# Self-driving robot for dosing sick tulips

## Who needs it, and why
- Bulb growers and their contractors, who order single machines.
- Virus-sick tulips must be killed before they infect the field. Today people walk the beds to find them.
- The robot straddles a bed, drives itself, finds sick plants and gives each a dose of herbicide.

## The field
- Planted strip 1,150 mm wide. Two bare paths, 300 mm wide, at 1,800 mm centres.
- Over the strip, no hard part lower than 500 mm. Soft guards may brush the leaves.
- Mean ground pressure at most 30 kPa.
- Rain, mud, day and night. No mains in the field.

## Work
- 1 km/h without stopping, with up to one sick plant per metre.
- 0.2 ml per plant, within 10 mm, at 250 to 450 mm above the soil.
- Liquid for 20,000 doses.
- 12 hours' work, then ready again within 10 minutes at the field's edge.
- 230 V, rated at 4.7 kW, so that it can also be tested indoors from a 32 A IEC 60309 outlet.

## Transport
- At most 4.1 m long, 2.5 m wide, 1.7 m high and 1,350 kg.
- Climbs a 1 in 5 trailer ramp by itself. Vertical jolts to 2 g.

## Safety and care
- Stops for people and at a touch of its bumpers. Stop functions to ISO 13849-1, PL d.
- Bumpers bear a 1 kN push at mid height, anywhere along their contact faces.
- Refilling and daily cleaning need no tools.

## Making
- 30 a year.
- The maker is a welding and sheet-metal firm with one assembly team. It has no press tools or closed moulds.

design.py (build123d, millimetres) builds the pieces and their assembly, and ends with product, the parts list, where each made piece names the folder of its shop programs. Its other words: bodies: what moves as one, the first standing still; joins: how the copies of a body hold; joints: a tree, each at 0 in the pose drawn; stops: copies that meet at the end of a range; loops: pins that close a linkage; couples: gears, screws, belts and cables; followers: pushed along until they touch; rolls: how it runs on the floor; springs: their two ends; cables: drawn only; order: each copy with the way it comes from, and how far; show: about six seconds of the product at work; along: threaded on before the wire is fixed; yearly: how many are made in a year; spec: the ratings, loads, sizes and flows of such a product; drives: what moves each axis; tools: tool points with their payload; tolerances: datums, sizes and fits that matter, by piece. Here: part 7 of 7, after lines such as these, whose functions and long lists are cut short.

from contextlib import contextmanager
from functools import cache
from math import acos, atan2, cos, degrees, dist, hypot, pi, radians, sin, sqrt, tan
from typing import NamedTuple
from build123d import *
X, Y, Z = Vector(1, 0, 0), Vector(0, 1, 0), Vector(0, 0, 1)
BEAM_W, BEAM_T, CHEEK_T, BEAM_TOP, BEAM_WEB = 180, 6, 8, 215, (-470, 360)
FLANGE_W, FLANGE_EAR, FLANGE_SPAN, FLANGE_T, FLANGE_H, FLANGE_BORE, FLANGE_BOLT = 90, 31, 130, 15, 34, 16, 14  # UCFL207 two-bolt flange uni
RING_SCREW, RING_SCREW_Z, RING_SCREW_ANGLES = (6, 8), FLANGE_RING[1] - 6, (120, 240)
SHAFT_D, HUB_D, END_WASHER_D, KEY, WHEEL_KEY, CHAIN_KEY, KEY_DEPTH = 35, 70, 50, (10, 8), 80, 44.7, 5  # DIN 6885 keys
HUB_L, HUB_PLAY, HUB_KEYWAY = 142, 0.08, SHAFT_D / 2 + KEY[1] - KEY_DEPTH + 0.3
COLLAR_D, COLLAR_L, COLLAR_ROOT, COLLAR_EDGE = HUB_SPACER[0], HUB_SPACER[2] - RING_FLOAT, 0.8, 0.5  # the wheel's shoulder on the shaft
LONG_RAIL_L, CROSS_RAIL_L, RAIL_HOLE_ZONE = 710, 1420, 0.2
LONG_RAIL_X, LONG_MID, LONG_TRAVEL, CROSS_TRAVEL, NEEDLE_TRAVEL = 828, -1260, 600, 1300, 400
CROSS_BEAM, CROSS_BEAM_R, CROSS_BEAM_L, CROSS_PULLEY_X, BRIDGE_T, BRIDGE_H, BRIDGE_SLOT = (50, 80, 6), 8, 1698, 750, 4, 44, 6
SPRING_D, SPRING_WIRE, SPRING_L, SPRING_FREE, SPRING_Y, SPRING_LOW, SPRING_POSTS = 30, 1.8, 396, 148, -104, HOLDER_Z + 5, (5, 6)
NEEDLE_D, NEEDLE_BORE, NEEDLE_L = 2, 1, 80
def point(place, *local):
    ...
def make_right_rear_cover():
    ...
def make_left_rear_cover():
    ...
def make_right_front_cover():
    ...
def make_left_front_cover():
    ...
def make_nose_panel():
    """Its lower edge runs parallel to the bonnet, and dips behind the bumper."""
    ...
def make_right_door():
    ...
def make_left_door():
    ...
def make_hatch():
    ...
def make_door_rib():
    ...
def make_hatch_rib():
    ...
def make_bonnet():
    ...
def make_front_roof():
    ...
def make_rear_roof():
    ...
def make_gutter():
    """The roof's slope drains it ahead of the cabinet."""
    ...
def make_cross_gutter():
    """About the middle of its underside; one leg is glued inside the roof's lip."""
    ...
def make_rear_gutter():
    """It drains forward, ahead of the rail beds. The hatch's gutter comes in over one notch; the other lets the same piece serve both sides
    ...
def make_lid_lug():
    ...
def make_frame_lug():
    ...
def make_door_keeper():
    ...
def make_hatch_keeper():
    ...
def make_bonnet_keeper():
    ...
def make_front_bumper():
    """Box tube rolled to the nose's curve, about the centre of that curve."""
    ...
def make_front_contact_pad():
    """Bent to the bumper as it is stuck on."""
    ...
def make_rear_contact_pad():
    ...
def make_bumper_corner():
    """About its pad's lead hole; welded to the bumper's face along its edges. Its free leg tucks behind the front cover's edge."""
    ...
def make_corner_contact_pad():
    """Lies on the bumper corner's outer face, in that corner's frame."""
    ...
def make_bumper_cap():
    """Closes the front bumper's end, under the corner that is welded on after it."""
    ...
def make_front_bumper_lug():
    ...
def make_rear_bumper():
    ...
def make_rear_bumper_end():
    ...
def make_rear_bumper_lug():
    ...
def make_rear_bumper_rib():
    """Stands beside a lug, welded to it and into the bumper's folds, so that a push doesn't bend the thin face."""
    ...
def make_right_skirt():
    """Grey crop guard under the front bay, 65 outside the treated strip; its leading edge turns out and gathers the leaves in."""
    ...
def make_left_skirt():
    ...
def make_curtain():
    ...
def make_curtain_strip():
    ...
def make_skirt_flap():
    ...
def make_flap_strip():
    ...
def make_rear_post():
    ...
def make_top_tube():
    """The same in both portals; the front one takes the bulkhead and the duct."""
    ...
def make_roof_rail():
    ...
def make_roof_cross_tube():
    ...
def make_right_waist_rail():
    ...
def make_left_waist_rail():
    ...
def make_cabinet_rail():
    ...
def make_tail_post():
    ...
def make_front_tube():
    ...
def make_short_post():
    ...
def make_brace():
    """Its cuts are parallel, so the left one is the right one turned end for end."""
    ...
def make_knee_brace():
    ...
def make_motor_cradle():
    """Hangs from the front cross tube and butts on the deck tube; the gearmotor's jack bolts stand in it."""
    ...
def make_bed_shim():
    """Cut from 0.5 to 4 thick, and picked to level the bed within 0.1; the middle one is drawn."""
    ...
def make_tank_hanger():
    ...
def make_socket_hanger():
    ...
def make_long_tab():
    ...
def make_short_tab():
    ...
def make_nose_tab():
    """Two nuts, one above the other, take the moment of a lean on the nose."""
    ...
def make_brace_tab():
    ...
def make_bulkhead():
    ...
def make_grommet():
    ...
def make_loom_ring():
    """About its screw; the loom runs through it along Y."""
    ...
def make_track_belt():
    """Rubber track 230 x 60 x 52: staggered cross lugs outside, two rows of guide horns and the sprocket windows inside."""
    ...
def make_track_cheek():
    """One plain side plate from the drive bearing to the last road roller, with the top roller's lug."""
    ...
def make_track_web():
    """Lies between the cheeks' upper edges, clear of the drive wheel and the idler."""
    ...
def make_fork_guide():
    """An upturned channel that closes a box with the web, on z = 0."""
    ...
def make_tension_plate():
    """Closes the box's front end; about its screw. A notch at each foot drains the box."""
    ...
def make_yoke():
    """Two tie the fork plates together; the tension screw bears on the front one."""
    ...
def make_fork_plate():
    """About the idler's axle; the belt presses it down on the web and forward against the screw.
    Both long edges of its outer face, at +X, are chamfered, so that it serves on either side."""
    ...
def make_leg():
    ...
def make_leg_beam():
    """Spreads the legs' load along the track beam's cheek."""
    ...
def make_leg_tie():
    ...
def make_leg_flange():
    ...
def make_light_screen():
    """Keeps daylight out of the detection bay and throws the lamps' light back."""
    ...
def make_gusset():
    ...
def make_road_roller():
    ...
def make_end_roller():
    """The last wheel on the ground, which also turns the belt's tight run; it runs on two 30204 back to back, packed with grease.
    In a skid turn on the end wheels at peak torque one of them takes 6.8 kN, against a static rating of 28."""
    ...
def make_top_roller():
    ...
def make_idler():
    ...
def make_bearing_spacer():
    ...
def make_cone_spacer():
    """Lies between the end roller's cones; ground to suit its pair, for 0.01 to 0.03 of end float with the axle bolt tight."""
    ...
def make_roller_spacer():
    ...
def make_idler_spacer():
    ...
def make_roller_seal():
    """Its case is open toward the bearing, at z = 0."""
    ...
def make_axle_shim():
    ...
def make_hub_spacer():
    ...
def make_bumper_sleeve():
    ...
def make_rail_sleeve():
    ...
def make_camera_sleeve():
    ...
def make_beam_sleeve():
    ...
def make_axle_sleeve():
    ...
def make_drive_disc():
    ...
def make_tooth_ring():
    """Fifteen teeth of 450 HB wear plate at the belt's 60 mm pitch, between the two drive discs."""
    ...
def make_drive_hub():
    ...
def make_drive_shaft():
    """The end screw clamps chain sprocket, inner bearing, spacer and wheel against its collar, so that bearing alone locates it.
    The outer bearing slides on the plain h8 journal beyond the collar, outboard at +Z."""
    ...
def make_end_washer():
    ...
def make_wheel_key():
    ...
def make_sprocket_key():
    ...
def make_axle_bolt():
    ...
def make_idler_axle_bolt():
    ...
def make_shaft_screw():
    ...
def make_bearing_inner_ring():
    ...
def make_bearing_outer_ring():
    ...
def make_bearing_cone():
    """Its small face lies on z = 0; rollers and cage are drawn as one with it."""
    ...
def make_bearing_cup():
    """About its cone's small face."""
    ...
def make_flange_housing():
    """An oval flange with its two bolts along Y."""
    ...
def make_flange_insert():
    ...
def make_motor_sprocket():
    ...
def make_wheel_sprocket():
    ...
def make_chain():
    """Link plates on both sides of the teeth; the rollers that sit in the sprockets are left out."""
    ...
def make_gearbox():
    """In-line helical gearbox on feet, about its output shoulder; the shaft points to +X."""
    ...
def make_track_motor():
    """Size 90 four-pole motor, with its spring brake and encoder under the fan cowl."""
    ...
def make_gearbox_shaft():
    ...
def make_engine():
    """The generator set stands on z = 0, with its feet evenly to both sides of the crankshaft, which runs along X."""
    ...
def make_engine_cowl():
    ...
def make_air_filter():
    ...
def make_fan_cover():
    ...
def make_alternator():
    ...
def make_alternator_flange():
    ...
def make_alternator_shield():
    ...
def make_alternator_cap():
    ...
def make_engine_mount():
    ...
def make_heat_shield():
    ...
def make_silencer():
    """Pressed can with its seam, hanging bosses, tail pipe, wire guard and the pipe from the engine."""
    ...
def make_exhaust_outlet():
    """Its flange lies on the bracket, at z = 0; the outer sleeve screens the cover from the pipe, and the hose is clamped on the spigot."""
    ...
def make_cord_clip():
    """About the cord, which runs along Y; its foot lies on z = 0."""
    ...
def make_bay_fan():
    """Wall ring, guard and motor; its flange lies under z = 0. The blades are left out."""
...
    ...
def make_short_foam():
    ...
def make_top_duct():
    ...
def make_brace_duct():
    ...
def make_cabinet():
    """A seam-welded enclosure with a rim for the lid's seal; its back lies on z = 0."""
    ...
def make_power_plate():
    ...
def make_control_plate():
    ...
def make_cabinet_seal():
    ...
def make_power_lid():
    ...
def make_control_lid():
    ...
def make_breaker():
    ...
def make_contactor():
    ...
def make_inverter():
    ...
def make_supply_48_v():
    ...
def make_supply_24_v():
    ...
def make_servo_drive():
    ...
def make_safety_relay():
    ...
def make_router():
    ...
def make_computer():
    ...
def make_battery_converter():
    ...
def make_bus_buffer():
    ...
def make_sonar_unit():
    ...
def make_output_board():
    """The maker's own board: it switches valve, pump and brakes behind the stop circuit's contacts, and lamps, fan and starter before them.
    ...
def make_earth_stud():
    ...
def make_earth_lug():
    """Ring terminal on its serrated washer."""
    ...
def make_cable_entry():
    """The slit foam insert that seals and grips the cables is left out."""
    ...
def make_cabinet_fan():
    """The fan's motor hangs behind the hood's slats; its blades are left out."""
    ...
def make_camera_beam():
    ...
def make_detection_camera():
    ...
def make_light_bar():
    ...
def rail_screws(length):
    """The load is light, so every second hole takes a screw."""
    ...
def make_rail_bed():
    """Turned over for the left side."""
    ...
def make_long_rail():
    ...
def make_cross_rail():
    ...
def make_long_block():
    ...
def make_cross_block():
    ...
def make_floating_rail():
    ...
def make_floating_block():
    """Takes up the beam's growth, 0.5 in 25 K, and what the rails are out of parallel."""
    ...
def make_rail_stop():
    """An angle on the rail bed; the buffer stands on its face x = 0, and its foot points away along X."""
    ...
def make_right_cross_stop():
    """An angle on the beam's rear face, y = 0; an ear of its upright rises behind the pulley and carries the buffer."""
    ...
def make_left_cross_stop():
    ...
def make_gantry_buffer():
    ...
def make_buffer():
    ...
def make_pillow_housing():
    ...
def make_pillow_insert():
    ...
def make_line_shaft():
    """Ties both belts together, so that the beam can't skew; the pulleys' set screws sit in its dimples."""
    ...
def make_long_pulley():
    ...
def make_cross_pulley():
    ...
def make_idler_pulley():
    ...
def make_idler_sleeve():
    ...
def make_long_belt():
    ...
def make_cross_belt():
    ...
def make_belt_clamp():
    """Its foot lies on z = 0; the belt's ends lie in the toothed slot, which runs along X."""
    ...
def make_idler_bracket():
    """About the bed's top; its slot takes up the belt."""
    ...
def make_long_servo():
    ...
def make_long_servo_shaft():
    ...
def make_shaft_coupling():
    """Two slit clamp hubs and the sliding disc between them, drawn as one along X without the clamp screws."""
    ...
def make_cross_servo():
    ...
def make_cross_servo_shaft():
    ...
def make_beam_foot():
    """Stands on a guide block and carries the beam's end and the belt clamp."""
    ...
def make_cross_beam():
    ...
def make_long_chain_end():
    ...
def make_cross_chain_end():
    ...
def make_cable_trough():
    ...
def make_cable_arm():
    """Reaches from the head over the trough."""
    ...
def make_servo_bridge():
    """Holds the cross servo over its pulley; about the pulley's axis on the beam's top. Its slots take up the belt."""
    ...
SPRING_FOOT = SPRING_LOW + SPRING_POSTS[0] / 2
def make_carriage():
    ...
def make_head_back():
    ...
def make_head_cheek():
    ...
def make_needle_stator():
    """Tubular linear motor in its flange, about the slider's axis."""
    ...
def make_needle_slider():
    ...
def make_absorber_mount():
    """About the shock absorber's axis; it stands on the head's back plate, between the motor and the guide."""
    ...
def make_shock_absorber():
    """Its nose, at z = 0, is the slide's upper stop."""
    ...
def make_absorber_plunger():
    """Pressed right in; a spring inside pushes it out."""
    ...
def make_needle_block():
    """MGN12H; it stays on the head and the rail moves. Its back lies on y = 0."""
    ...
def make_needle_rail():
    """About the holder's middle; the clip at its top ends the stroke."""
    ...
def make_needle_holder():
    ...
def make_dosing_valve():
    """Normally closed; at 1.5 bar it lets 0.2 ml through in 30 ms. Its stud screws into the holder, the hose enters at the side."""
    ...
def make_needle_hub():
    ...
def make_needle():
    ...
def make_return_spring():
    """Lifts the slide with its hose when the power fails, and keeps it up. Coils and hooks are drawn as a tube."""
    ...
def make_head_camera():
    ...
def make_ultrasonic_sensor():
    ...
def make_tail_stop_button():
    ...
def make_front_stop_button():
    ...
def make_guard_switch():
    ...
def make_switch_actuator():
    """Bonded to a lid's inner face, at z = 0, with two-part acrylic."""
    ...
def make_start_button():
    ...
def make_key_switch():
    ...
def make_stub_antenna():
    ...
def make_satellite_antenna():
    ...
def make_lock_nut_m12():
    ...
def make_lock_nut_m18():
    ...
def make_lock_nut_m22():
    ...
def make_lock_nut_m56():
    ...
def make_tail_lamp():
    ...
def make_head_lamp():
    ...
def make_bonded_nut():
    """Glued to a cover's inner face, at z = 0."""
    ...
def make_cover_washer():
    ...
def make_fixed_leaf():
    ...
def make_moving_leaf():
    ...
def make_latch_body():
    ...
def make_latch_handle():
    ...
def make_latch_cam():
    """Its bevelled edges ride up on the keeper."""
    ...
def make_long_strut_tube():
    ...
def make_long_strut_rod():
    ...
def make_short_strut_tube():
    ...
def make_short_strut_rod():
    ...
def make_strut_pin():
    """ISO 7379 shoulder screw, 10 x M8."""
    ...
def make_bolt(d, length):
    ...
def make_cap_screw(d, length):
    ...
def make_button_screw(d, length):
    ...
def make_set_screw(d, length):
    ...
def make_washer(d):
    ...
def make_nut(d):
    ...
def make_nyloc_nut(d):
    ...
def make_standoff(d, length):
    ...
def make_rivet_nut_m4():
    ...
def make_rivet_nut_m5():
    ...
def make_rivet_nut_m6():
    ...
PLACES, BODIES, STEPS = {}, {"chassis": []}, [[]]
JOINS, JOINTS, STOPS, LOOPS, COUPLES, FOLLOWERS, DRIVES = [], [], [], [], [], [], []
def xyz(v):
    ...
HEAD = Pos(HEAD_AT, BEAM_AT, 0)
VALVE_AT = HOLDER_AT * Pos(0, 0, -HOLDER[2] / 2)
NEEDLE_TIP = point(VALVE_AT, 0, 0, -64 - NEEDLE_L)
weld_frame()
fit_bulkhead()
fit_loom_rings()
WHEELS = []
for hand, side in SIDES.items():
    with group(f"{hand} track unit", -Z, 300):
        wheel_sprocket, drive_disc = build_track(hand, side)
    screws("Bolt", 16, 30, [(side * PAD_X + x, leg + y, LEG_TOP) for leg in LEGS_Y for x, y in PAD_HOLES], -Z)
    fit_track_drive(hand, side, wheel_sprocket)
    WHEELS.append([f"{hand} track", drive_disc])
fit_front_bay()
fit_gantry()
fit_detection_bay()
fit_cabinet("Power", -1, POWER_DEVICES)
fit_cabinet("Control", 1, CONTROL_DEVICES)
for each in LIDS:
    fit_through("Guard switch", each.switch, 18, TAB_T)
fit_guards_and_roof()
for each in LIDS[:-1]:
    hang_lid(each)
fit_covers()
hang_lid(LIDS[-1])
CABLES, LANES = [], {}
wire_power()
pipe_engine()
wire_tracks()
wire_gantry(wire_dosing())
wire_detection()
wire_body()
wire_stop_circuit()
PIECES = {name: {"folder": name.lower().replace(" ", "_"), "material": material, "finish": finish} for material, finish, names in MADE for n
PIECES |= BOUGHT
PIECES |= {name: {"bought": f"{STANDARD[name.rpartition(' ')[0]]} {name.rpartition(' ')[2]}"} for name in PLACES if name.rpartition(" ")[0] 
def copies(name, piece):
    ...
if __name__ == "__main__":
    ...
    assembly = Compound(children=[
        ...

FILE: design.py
        *copies("Top tube", make_top_tube()),  # Top tube
        *copies("Knee brace", make_knee_brace()),  # Knee brace
        *copies("Rear post", make_rear_post()),  # Rear post
        *copies("Short post", make_short_post()),  # Short post
        *copies("Front tube", make_front_tube()),  # Front tube
        *copies("Battery tray", make_battery_tray()),  # Battery tray
        *copies("Tank hanger", make_tank_hanger()),  # Tank hanger
        *copies("Socket hanger", make_socket_hanger()),  # Socket hanger
        *copies("Motor cradle", make_motor_cradle()),  # Motor cradle
        *copies("Roof rail", make_roof_rail()),  # Roof rail
        *copies("Tail post", make_tail_post()),  # Tail post
        *copies("Left waist rail", make_left_waist_rail()),  # Left waist rail
        *copies("Cabinet rail", make_cabinet_rail()),  # Cabinet rail
        *copies("Brace", make_brace()),  # Brace
        *copies("Long tab", make_long_tab()),  # Long tab
        *copies("Short tab", make_short_tab()),  # Short tab
        *copies("Brace tab", make_brace_tab()),  # Brace tab
        *copies("Nose tab", make_nose_tab()),  # Nose tab
        *copies("Door keeper", make_door_keeper()),  # Door keeper
        *copies("Right waist rail", make_right_waist_rail()),  # Right waist rail
        *copies("Roof cross tube", make_roof_cross_tube()),  # Roof cross tube
        *copies("Hatch keeper", make_hatch_keeper()),  # Hatch keeper
        *copies("Bonnet keeper", make_bonnet_keeper()),  # Bonnet keeper
        *copies("Frame lug", make_frame_lug()),  # Frame lug
        *copies("Rivet nut M6", make_rivet_nut_m6()),  # Rivet nut M6
        *copies("Rivet nut M5", make_rivet_nut_m5()),  # Rivet nut M5
        *copies("Top duct", make_top_duct()),  # Top duct
        *copies("Bulkhead", make_bulkhead()),  # Bulkhead
        *copies("Grommet", make_grommet()),  # Grommet
        *copies("Foam", make_foam()),  # Foam
        *copies("Short foam", make_short_foam()),  # Short foam
        *copies("Vent grille", make_vent_grille()),  # Vent grille
        *copies("Loom ring", make_loom_ring()),  # Loom ring
        *copies("Track web", make_track_web()),  # Track web
        *copies("Track cheek", make_track_cheek()),  # Track cheek
        *copies("Fork guide", make_fork_guide()),  # Fork guide
        *copies("Tension plate", make_tension_plate()),  # Tension plate
        *copies("Leg beam", make_leg_beam()),  # Leg beam
        *copies("Leg", make_leg()),  # Leg
        *copies("Leg tie", make_leg_tie()),  # Leg tie
        *copies("Gusset", make_gusset()),  # Gusset
        *copies("Leg flange", make_leg_flange()),  # Leg flange
        *copies("Yoke", make_yoke()),  # Yoke
        *copies("Fork plate", make_fork_plate()),  # Fork plate
        *copies("Road roller", make_road_roller()),  # Road roller
        *copies("Bearing inner ring", make_bearing_inner_ring()),  # Bearing inner ring
        *copies("Bearing outer ring", make_bearing_outer_ring()),  # Bearing outer ring
        *copies("Bearing spacer", make_bearing_spacer()),  # Bearing spacer
        *copies("Roller seal", make_roller_seal()),  # Roller seal
        *copies("Roller spacer", make_roller_spacer()),  # Roller spacer
        *copies("Axle shim", make_axle_shim()),  # Axle shim
        *copies("Axle bolt", make_axle_bolt()),  # Axle bolt
        *copies("End roller", make_end_roller()),  # End roller
        *copies("Bearing cone", make_bearing_cone()),  # Bearing cone
        *copies("Bearing cup", make_bearing_cup()),  # Bearing cup
        *copies("Cone spacer", make_cone_spacer()),  # Cone spacer
        *copies("Top roller", make_top_roller()),  # Top roller
        *copies("Idler", make_idler()),  # Idler
        *copies("Idler spacer", make_idler_spacer()),  # Idler spacer
        *copies("Idler axle bolt", make_idler_axle_bolt()),  # Idler axle bolt
        *copies("Drive hub", make_drive_hub()),  # Drive hub
        *copies("Tooth ring", make_tooth_ring()),  # Tooth ring
        *copies("Drive disc", make_drive_disc()),  # Drive disc
        *copies("Drive shaft", make_drive_shaft()),  # Drive shaft
        *copies("Flange housing", make_flange_housing()),  # Flange housing
        *copies("Flange insert", make_flange_insert()),  # Flange insert
        *copies("Hub spacer", make_hub_spacer()),  # Hub spacer
        *copies("Wheel key", make_wheel_key()),  # Wheel key
        *copies("Sprocket key", make_sprocket_key()),  # Sprocket key
        *copies("Wheel sprocket", make_wheel_sprocket()),  # Wheel sprocket
        *copies("End washer", make_end_washer()),  # End washer
        *copies("Shaft screw", make_shaft_screw()),  # Shaft screw
        *copies("Track belt", make_track_belt()),  # Track belt
        *copies("Light screen", make_light_screen()),  # Light screen
        *copies("Gearbox", make_gearbox()),  # Gearbox
        *copies("Track motor", make_track_motor()),  # Track motor
        *copies("Gearbox shaft", make_gearbox_shaft()),  # Gearbox shaft
        *copies("Motor sprocket", make_motor_sprocket()),  # Motor sprocket
        *copies("Chain", make_chain()),  # Chain
        *copies("Earth stud", make_earth_stud()),  # Earth stud
        *copies("Earth lug", make_earth_lug()),  # Earth lug
        *copies("Engine mount", make_engine_mount()),  # Engine mount
        *copies("Bay fan", make_bay_fan()),  # Bay fan
        *copies("Cord clip", make_cord_clip()),  # Cord clip
        *copies("Heat shield", make_heat_shield()),  # Heat shield
        *copies("Silencer", make_silencer()),  # Silencer
        *copies("Engine", make_engine()),  # Engine
        *copies("Engine cowl", make_engine_cowl()),  # Engine cowl
        *copies("Air filter", make_air_filter()),  # Air filter
        *copies("Fan cover", make_fan_cover()),  # Fan cover
        *copies("Alternator", make_alternator()),  # Alternator
        *copies("Alternator flange", make_alternator_flange()),  # Alternator flange
        *copies("Alternator shield", make_alternator_shield()),  # Alternator shield
        *copies("Alternator cap", make_alternator_cap()),  # Alternator cap
        *copies("Brace duct", make_brace_duct()),  # Brace duct
        *copies("Tank back", make_tank_back()),  # Tank back
        *copies("Tank shell", make_tank_shell()),  # Tank shell
        *copies("Tank front", make_tank_front()),  # Tank front
        *copies("Filler neck", make_filler_neck()),  # Filler neck
        *copies("Fuel cock", make_fuel_cock()),  # Fuel cock
        *copies("Tank breather", make_tank_breather()),  # Tank breather
        *copies("Filler cap", make_filler_cap()),  # Filler cap
        *copies("Socket box", make_socket_box()),  # Socket box
        *copies("Large socket", make_large_socket()),  # Large socket
        *copies("Small socket", make_small_socket()),  # Small socket
        *copies("Battery mat", make_battery_mat()),  # Battery mat
        *copies("Battery", make_battery()),  # Battery
        *copies("Battery strap", make_battery_strap()),  # Battery strap
        *copies("Battery fuse", make_battery_fuse()),  # Battery fuse
        *copies("Pump", make_pump()),  # Pump
        *copies("Dosing vessel", make_dosing_vessel()),  # Dosing vessel
        *copies("Filter column", make_filter_column()),  # Filter column
        *copies("Lid gasket", make_lid_gasket()),  # Lid gasket
        *copies("Vessel lid", make_vessel_lid()),  # Vessel lid
        *copies("Vessel neck", make_vessel_neck()),  # Vessel neck
        *copies("Vessel cap", make_vessel_cap()),  # Vessel cap
        *copies("Ball valve", make_ball_valve()),  # Ball valve
        *copies("Valve lever", make_valve_lever()),  # Valve lever
        *copies("Return valve", make_return_valve()),  # Return valve
        *copies("Bed shim", make_bed_shim()),  # Bed shim
        *copies("Rail bed", make_rail_bed()),  # Rail bed
        *copies("Floating rail", make_floating_rail()),  # Floating rail
        *copies("Floating block", make_floating_block()),  # Floating block
        *copies("Rail stop", make_rail_stop()),  # Rail stop
        *copies("Gantry buffer", make_gantry_buffer()),  # Gantry buffer
        *copies("Idler bracket", make_idler_bracket()),  # Idler bracket
        *copies("Idler sleeve", make_idler_sleeve()),  # Idler sleeve
        *copies("Idler pulley", make_idler_pulley()),  # Idler pulley
        *copies("Long rail", make_long_rail()),  # Long rail
        *copies("Long block", make_long_block()),  # Long block
        *copies("Long servo", make_long_servo()),  # Long servo
        *copies("Long servo shaft", make_long_servo_shaft()),  # Long servo shaft
        *copies("Line shaft", make_line_shaft()),  # Line shaft
        *copies("Long pulley", make_long_pulley()),  # Long pulley
        *copies("Pillow housing", make_pillow_housing()),  # Pillow housing
        *copies("Pillow insert", make_pillow_insert()),  # Pillow insert
        *copies("Shaft coupling", make_shaft_coupling()),  # Shaft coupling
        *copies("Beam foot", make_beam_foot()),  # Beam foot
        *copies("Belt clamp", make_belt_clamp()),  # Belt clamp
        *copies("Long belt", make_long_belt()),  # Long belt
        *copies("Beam sleeve", make_beam_sleeve()),  # Beam sleeve
        *copies("Cross beam", make_cross_beam()),  # Cross beam
        *copies("Cross rail", make_cross_rail()),  # Cross rail
        *copies("Cross block", make_cross_block()),  # Cross block
        *copies("Left cross stop", make_left_cross_stop()),  # Left cross stop
        *copies("Right cross stop", make_right_cross_stop()),  # Right cross stop
        *copies("Axle sleeve", make_axle_sleeve()),  # Axle sleeve
        *copies("Cable trough", make_cable_trough()),  # Cable trough
        *copies("Servo bridge", make_servo_bridge()),  # Servo bridge
        *copies("Cross servo", make_cross_servo()),  # Cross servo
        *copies("Cross servo shaft", make_cross_servo_shaft()),  # Cross servo shaft
        *copies("Cross pulley", make_cross_pulley()),  # Cross pulley
        *copies("Head back", make_head_back()),  # Head back
        *copies("Carriage", make_carriage()),  # Carriage
        *copies("Needle stator", make_needle_stator()),  # Needle stator
        *copies("Needle slider", make_needle_slider()),  # Needle slider
        *copies("Needle block", make_needle_block()),  # Needle block
        *copies("Needle rail", make_needle_rail()),  # Needle rail
        *copies("Absorber mount", make_absorber_mount()),  # Absorber mount
        *copies("Shock absorber", make_shock_absorber()),  # Shock absorber
        *copies("Absorber plunger", make_absorber_plunger()),  # Absorber plunger
        *copies("Lock nut M12", make_lock_nut_m12()),  # Lock nut M12
        *copies("Head camera", make_head_camera()),  # Head camera
        *copies("Needle holder", make_needle_holder()),  # Needle holder
        *copies("Dosing valve", make_dosing_valve()),  # Dosing valve
        *copies("Needle hub", make_needle_hub()),  # Needle hub
        *copies("Needle", make_needle()),  # Needle
        *copies("Return spring", make_return_spring()),  # Return spring
        *copies("Head cheek", make_head_cheek()),  # Head cheek
        *copies("Cable arm", make_cable_arm()),  # Cable arm
        *copies("Long chain end", make_long_chain_end()),  # Long chain end
        *copies("Cross chain end", make_cross_chain_end()),  # Cross chain end
        *copies("Cross belt", make_cross_belt()),  # Cross belt
        *copies("Rail sleeve", make_rail_sleeve()),  # Rail sleeve
        *copies("Camera beam", make_camera_beam()),  # Camera beam
        *copies("Camera sleeve", make_camera_sleeve()),  # Camera sleeve
        *copies("Detection camera", make_detection_camera()),  # Detection camera
        *copies("Light bar", make_light_bar()),  # Light bar
        *copies("Cabinet", make_cabinet()),  # Cabinet
        *copies("Cable entry", make_cable_entry()),  # Cable entry
        *copies("Cabinet fan", make_cabinet_fan()),  # Cabinet fan
        *copies("Power plate", make_power_plate()),  # Power plate
        *copies("Rivet nut M4", make_rivet_nut_m4()),  # Rivet nut M4
        *copies("Breaker", make_breaker()),  # Breaker
        *copies("Contactor", make_contactor()),  # Contactor
        *copies("Inverter", make_inverter()),  # Inverter
        *copies("Supply 48 V", make_supply_48_v()),  # Supply 48 V
        *copies("Supply 24 V", make_supply_24_v()),  # Supply 24 V
        *copies("Battery converter", make_battery_converter()),  # Battery converter
        *copies("Power lid", make_power_lid()),  # Power lid
        *copies("Cabinet seal", make_cabinet_seal()),  # Cabinet seal
        *copies("Control plate", make_control_plate()),  # Control plate
        *copies("Servo drive", make_servo_drive()),  # Servo drive
        *copies("Bus buffer", make_bus_buffer()),  # Bus buffer
        *copies("Safety relay", make_safety_relay()),  # Safety relay
        *copies("Sonar unit", make_sonar_unit()),  # Sonar unit
        *copies("Router", make_router()),  # Router
        *copies("Computer", make_computer()),  # Computer
        *copies("Output board", make_output_board()),  # Output board
        *copies("Control lid", make_control_lid()),  # Control lid
        *copies("Guard switch", make_guard_switch()),  # Guard switch
        *copies("Switch actuator", make_switch_actuator()),  # Switch actuator
        *copies("Lock nut M18", make_lock_nut_m18()),  # Lock nut M18
        *copies("Left skirt", make_left_skirt()),  # Left skirt
        *copies("Lane radar", make_lane_radar()),  # Lane radar
        *copies("Right skirt", make_right_skirt()),  # Right skirt
        *copies("Skirt flap", make_skirt_flap()),  # Skirt flap
        *copies("Flap strip", make_flap_strip()),  # Flap strip
        *copies("Curtain", make_curtain()),  # Curtain
        *copies("Curtain strip", make_curtain_strip()),  # Curtain strip
        *copies("Bumper sleeve", make_bumper_sleeve()),  # Bumper sleeve
        *copies("Front bumper", make_front_bumper()),  # Front bumper
        *copies("Front bumper lug", make_front_bumper_lug()),  # Front bumper lug
        *copies("Bumper cap", make_bumper_cap()),  # Bumper cap
        *copies("Bumper corner", make_bumper_corner()),  # Bumper corner
        *copies("Corner contact pad", make_corner_contact_pad()),  # Corner contact pad
        *copies("Front contact pad", make_front_contact_pad()),  # Front contact pad
        *copies("Rear bumper", make_rear_bumper()),  # Rear bumper
        *copies("Rear bumper lug", make_rear_bumper_lug()),  # Rear bumper lug
        *copies("Rear bumper rib", make_rear_bumper_rib()),  # Rear bumper rib
        *copies("Rear bumper end", make_rear_bumper_end()),  # Rear bumper end
        *copies("Rear contact pad", make_rear_contact_pad()),  # Rear contact pad
        *copies("Front roof", make_front_roof()),  # Front roof
        *copies("Gutter", make_gutter()),  # Gutter
        *copies("Cross gutter", make_cross_gutter()),  # Cross gutter
        *copies("Stub antenna", make_stub_antenna()),  # Stub antenna
        *copies("Satellite antenna", make_satellite_antenna()),  # Satellite antenna
        *copies("Rear roof", make_rear_roof()),  # Rear roof
        *copies("Rear gutter", make_rear_gutter()),  # Rear gutter
        *copies("Buffer", make_buffer()),  # Buffer
        *copies("Long strut tube", make_long_strut_tube()),  # Long strut tube
        *copies("Long strut rod", make_long_strut_rod()),  # Long strut rod
        *copies("Strut pin", make_strut_pin()),  # Strut pin
        *copies("Left door", make_left_door()),  # Left door
        *copies("Door rib", make_door_rib()),  # Door rib
        *copies("Lid lug", make_lid_lug()),  # Lid lug
        *copies("Ultrasonic sensor", make_ultrasonic_sensor()),  # Ultrasonic sensor
        *copies("Latch body", make_latch_body()),  # Latch body
        *copies("Latch handle", make_latch_handle()),  # Latch handle
        *copies("Lock nut M22", make_lock_nut_m22()),  # Lock nut M22
        *copies("Fixed leaf", make_fixed_leaf()),  # Fixed leaf
        *copies("Moving leaf", make_moving_leaf()),  # Moving leaf
        *copies("Latch cam", make_latch_cam()),  # Latch cam
        *copies("Right door", make_right_door()),  # Right door
        *copies("Hatch", make_hatch()),  # Hatch
        *copies("Hatch rib", make_hatch_rib()),  # Hatch rib
        *copies("Nose panel", make_nose_panel()),  # Nose panel
        *copies("Bonded nut", make_bonded_nut()),  # Bonded nut
        *copies("Front stop button", make_front_stop_button()),  # Front stop button
        *copies("Cover washer", make_cover_washer()),  # Cover washer
        *copies("Left front cover", make_left_front_cover()),  # Left front cover
        *copies("Exhaust outlet", make_exhaust_outlet()),  # Exhaust outlet
        *copies("Lock nut M56", make_lock_nut_m56()),  # Lock nut M56
        *copies("Head lamp", make_head_lamp()),  # Head lamp
        *copies("Left rear cover", make_left_rear_cover()),  # Left rear cover
        *copies("Tail stop button", make_tail_stop_button()),  # Tail stop button
        *copies("Tail lamp", make_tail_lamp()),  # Tail lamp
        *copies("Right front cover", make_right_front_cover()),  # Right front cover
        *copies("Right rear cover", make_right_rear_cover()),  # Right rear cover
        *copies("Start button", make_start_button()),  # Start button
        *copies("Key switch", make_key_switch()),  # Key switch
        *copies("Short strut tube", make_short_strut_tube()),  # Short strut tube
        *copies("Short strut rod", make_short_strut_rod()),  # Short strut rod
        *copies("Bonnet", make_bonnet()),  # Bonnet
        *copies("Bolt M8x12", make_bolt(8, 12)),  # Bolt M8x12
        *copies("Bolt M8x16", make_bolt(8, 16)),  # Bolt M8x16
        *copies("Bolt M8x20", make_bolt(8, 20)),  # Bolt M8x20
        *copies("Bolt M8x30", make_bolt(8, 30)),  # Bolt M8x30
        *copies("Bolt M8x55", make_bolt(8, 55)),  # Bolt M8x55
        *copies("Bolt M8x90", make_bolt(8, 90)),  # Bolt M8x90
        *copies("Bolt M10x80", make_bolt(10, 80)),  # Bolt M10x80
        *copies("Bolt M12x100", make_bolt(12, 100)),  # Bolt M12x100
        *copies("Bolt M14x45", make_bolt(14, 45)),  # Bolt M14x45
        *copies("Bolt M16x30", make_bolt(16, 30)),  # Bolt M16x30
        *copies("Bolt M20x180", make_bolt(20, 180)),  # Bolt M20x180
        *copies("Button screw M4x12", make_button_screw(4, 12)),  # Button screw M4x12
        *copies("Button screw M4x16", make_button_screw(4, 16)),  # Button screw M4x16
        *copies("Button screw M4x25", make_button_screw(4, 25)),  # Button screw M4x25
        *copies("Button screw M5x10", make_button_screw(5, 10)),  # Button screw M5x10
        *copies("Button screw M5x12", make_button_screw(5, 12)),  # Button screw M5x12
        *copies("Button screw M5x14", make_button_screw(5, 14)),  # Button screw M5x14
        *copies("Button screw M5x16", make_button_screw(5, 16)),  # Button screw M5x16
        *copies("Button screw M5x20", make_button_screw(5, 20)),  # Button screw M5x20
        *copies("Button screw M6x10", make_button_screw(6, 10)),  # Button screw M6x10
        *copies("Button screw M6x12", make_button_screw(6, 12)),  # Button screw M6x12
        *copies("Button screw M6x16", make_button_screw(6, 16)),  # Button screw M6x16
        *copies("Button screw M6x20", make_button_screw(6, 20)),  # Button screw M6x20
        *copies("Button screw M8x12", make_button_screw(8, 12)),  # Button screw M8x12
        *copies("Cap screw M3x6", make_cap_screw(3, 6)),  # Cap screw M3x6
        *copies("Cap screw M3x10", make_cap_screw(3, 10)),  # Cap screw M3x10
        *copies("Cap screw M4x14", make_cap_screw(4, 14)),  # Cap screw M4x14
        *copies("Cap screw M4x16", make_cap_screw(4, 16)),  # Cap screw M4x16
        *copies("Cap screw M4x20", make_cap_screw(4, 20)),  # Cap screw M4x20
        *copies("Cap screw M4x25", make_cap_screw(4, 25)),  # Cap screw M4x25
        *copies("Cap screw M4x30", make_cap_screw(4, 30)),  # Cap screw M4x30
        *copies("Cap screw M4x35", make_cap_screw(4, 35)),  # Cap screw M4x35
        *copies("Cap screw M4x50", make_cap_screw(4, 50)),  # Cap screw M4x50
        *copies("Cap screw M5x12", make_cap_screw(5, 12)),  # Cap screw M5x12
        *copies("Cap screw M5x16", make_cap_screw(5, 16)),  # Cap screw M5x16
        *copies("Cap screw M5x50", make_cap_screw(5, 50)),  # Cap screw M5x50
        *copies("Cap screw M6x14", make_cap_screw(6, 14)),  # Cap screw M6x14
        *copies("Cap screw M6x16", make_cap_screw(6, 16)),  # Cap screw M6x16
        *copies("Cap screw M6x50", make_cap_screw(6, 50)),  # Cap screw M6x50
        *copies("Cap screw M6x80", make_cap_screw(6, 80)),  # Cap screw M6x80
        *copies("Cap screw M6x100", make_cap_screw(6, 100)),  # Cap screw M6x100
        *copies("Cap screw M8x20", make_cap_screw(8, 20)),  # Cap screw M8x20
        *copies("Cap screw M8x45", make_cap_screw(8, 45)),  # Cap screw M8x45
        *copies("Cap screw M8x120", make_cap_screw(8, 120)),  # Cap screw M8x120
        *copies("Nut M5", make_nut(5)),  # Nut M5
        *copies("Nut M6", make_nut(6)),  # Nut M6
        *copies("Nut M12", make_nut(12)),  # Nut M12
        *copies("Nut M20", make_nut(20)),  # Nut M20
        *copies("Nyloc nut M4", make_nyloc_nut(4)),  # Nyloc nut M4
        *copies("Nyloc nut M5", make_nyloc_nut(5)),  # Nyloc nut M5
        *copies("Nyloc nut M6", make_nyloc_nut(6)),  # Nyloc nut M6
        *copies("Nyloc nut M8", make_nyloc_nut(8)),  # Nyloc nut M8
        *copies("Nyloc nut M10", make_nyloc_nut(10)),  # Nyloc nut M10
        *copies("Nyloc nut M12", make_nyloc_nut(12)),  # Nyloc nut M12
        *copies("Nyloc nut M14", make_nyloc_nut(14)),  # Nyloc nut M14
        *copies("Nyloc nut M20", make_nyloc_nut(20)),  # Nyloc nut M20
        *copies("Set screw M5x6", make_set_screw(5, 6)),  # Set screw M5x6
        *copies("Set screw M5x10", make_set_screw(5, 10)),  # Set screw M5x10
        *copies("Set screw M6x8", make_set_screw(*RING_SCREW)),  # Set screw M6x8
        *copies("Standoff M3x14", make_standoff(3, 14)),  # Standoff M3x14
        *copies("Washer M6", make_washer(6)),  # Washer M6
    ])

product = {
    "name": "H2L Selector180 tulip selection robot",
    "yearly": 30,
    "pieces": PIECES,
    "bodies": BODIES,
    "joins": JOINS,
    "joints": JOINTS,
    "stops": STOPS,
    "loops": LOOPS,
    "couples": COUPLES,
    "followers": FOLLOWERS,
    "drives": DRIVES,
    "tools": [{"on": "Needle-1", "at": xyz(NEEDLE_TIP), "payload_kg": 0.2}],
    "rolls": {"along": [0, 1, 0], "wheels": WHEELS},
    "springs": [{"copy": "Return spring-1", "from": ["cross", xyz(point(HEAD, 0, SPRING_Y, SPRING_FOOT + SPRING_L))], "to": ["needle", xyz(point(HEAD, 0, SPRING_Y, SPRING_FOOT))]}],

    # 230 V, 26 A: generator set, socket box (bay fan, 0.5 A), 25 A breaker; alternator, deck, power cabinet and its lid are bonded by green-yellow leads.
    # Behind the two contactors: both inverters (1.4 kW in: 6.4 A each, 10 A at peak) and the 48 V supply (4.5 A); before them: the 24 V supply (3.2 A). That is 21 A, and 24 A in a turn with the gantry parked.
    # 48 V, 20 A, and 60 A for a second from the bus buffer, which also takes the braking energy: servo drive 1 to the lengthwise servo (10 A, 30 peak), 2 to the cross servo (5 A, 15 peak), 3 to the needle motor (3 A, 8 peak); orange hybrid cables with the encoders' pairs.
    # 24 V, 30 A: light bars (15 A), left fan, and through the battery converter the computer, router, sonar unit and safety relay with their sensors (8 A) and the output board (5 A).
    # 12 V, 20 Ah: starter battery; red leads to the starter behind 150 A and to the converter behind 30 A. The key switch wakes the converter, which feeds the controls until the engine runs.
    # Track motors: inverter 1 left, 2 right, orange 4 x 1.5; their encoders: the same inverters, grey; their brakes: output board, 0.8 A each.
    # Output board: dosing valve, pump and both brakes take their 24 V through the safety relay's contacts at its stop terminal; lamps, right fan and engine start take it directly.
    # Safety relay, in: three stop buttons, a switch at each of the four lids, four radars, the contact pads of both bumpers, and the sonar unit with its 14 sensors; the start button outside the right rear cover resets it.
    # Safety relay, out: both contactors, safe torque off of all five drives, and the board's stop terminal, so the brakes fall in and the spring lifts the needle whatever the software does; a stop button also drops the fuel solenoid.
    # Three detection cameras: computer. Head camera and three antennas: router. Blue hose: dip tube, ball valve, pump, filter column, dosing valve; and from the column back through the return valve.
    "cables": CABLES,
    "order": STEPS[0],
    # The cross rail's twelve holes are drilled and tapped in one set-up, from the beam's top face, its rear face and its end.
    "tolerances": {"Cross beam": {"general": "ISO 2768-mK", "datums": [[0, 0, CROSS_BEAM[1] / 2], [0, -CROSS_BEAM[0] / 2, 0], [CROSS_BEAM_L / 2, 0, (CROSS_BEAM[1] - CROSS_BEAM[2]) / 2]],
                                  "features": [{"at": [x, 0, (CROSS_BEAM[1] - CROSS_BEAM[2]) / 2], "position": RAIL_HOLE_ZONE} for x in rail_screws(CROSS_RAIL_L)]},
                   # Both journals are a sliding fit in the UC207 rings.
                   "Drive shaft": {"general": "ISO 2768-mK", "datums": [[0, (SHAFT_D + COLLAR_D) / 4, HUB_L / 2], [0, SHAFT_D / 2, -BEAM_W / 2]],
                                   "features": [{"at": [0, SHAFT_D / 2, s * (BEAM_W / 2 + FLANGE_T)], "size": "h8"} for s in (-1, 1)]}},
    "show": [{"move": {"roll": 350, "lengthwise": 280, "cross": -520}, "seconds": 1.3, "steady": True},
             {"move": {"roll": 550, "lengthwise": 80, "needle": NEEDLE_TRAVEL}, "seconds": 0.7, "steady": True},
             {"move": {"roll": 750, "lengthwise": -120, "needle": 0}, "seconds": 0.7, "steady": True},
             {"move": {"roll": 1100, "lengthwise": 120, "cross": 520}, "seconds": 1.3, "steady": True},
             {"move": {"roll": 1300, "lengthwise": -80, "needle": NEEDLE_TRAVEL}, "seconds": 0.7, "steady": True},
             {"move": {"roll": 1500, "lengthwise": -280, "needle": 0}, "seconds": 0.7, "steady": True},
             {"move": {"roll": 1750, "lengthwise": 0, "cross": 0}, "seconds": 0.9, "steady": True}],
    "spec": {"size": [2240, 3650, 1530], "grams": 1200000, "volts": 230, "watts": 4700,
             "flows": [{"of": "water", "bar": 1.5, "in": xyz(point(VALVE_AT, 0, -20, -40)), "out": xyz(NEEDLE_TIP + Z * 3), "bore": NEEDLE_BORE}]},
}
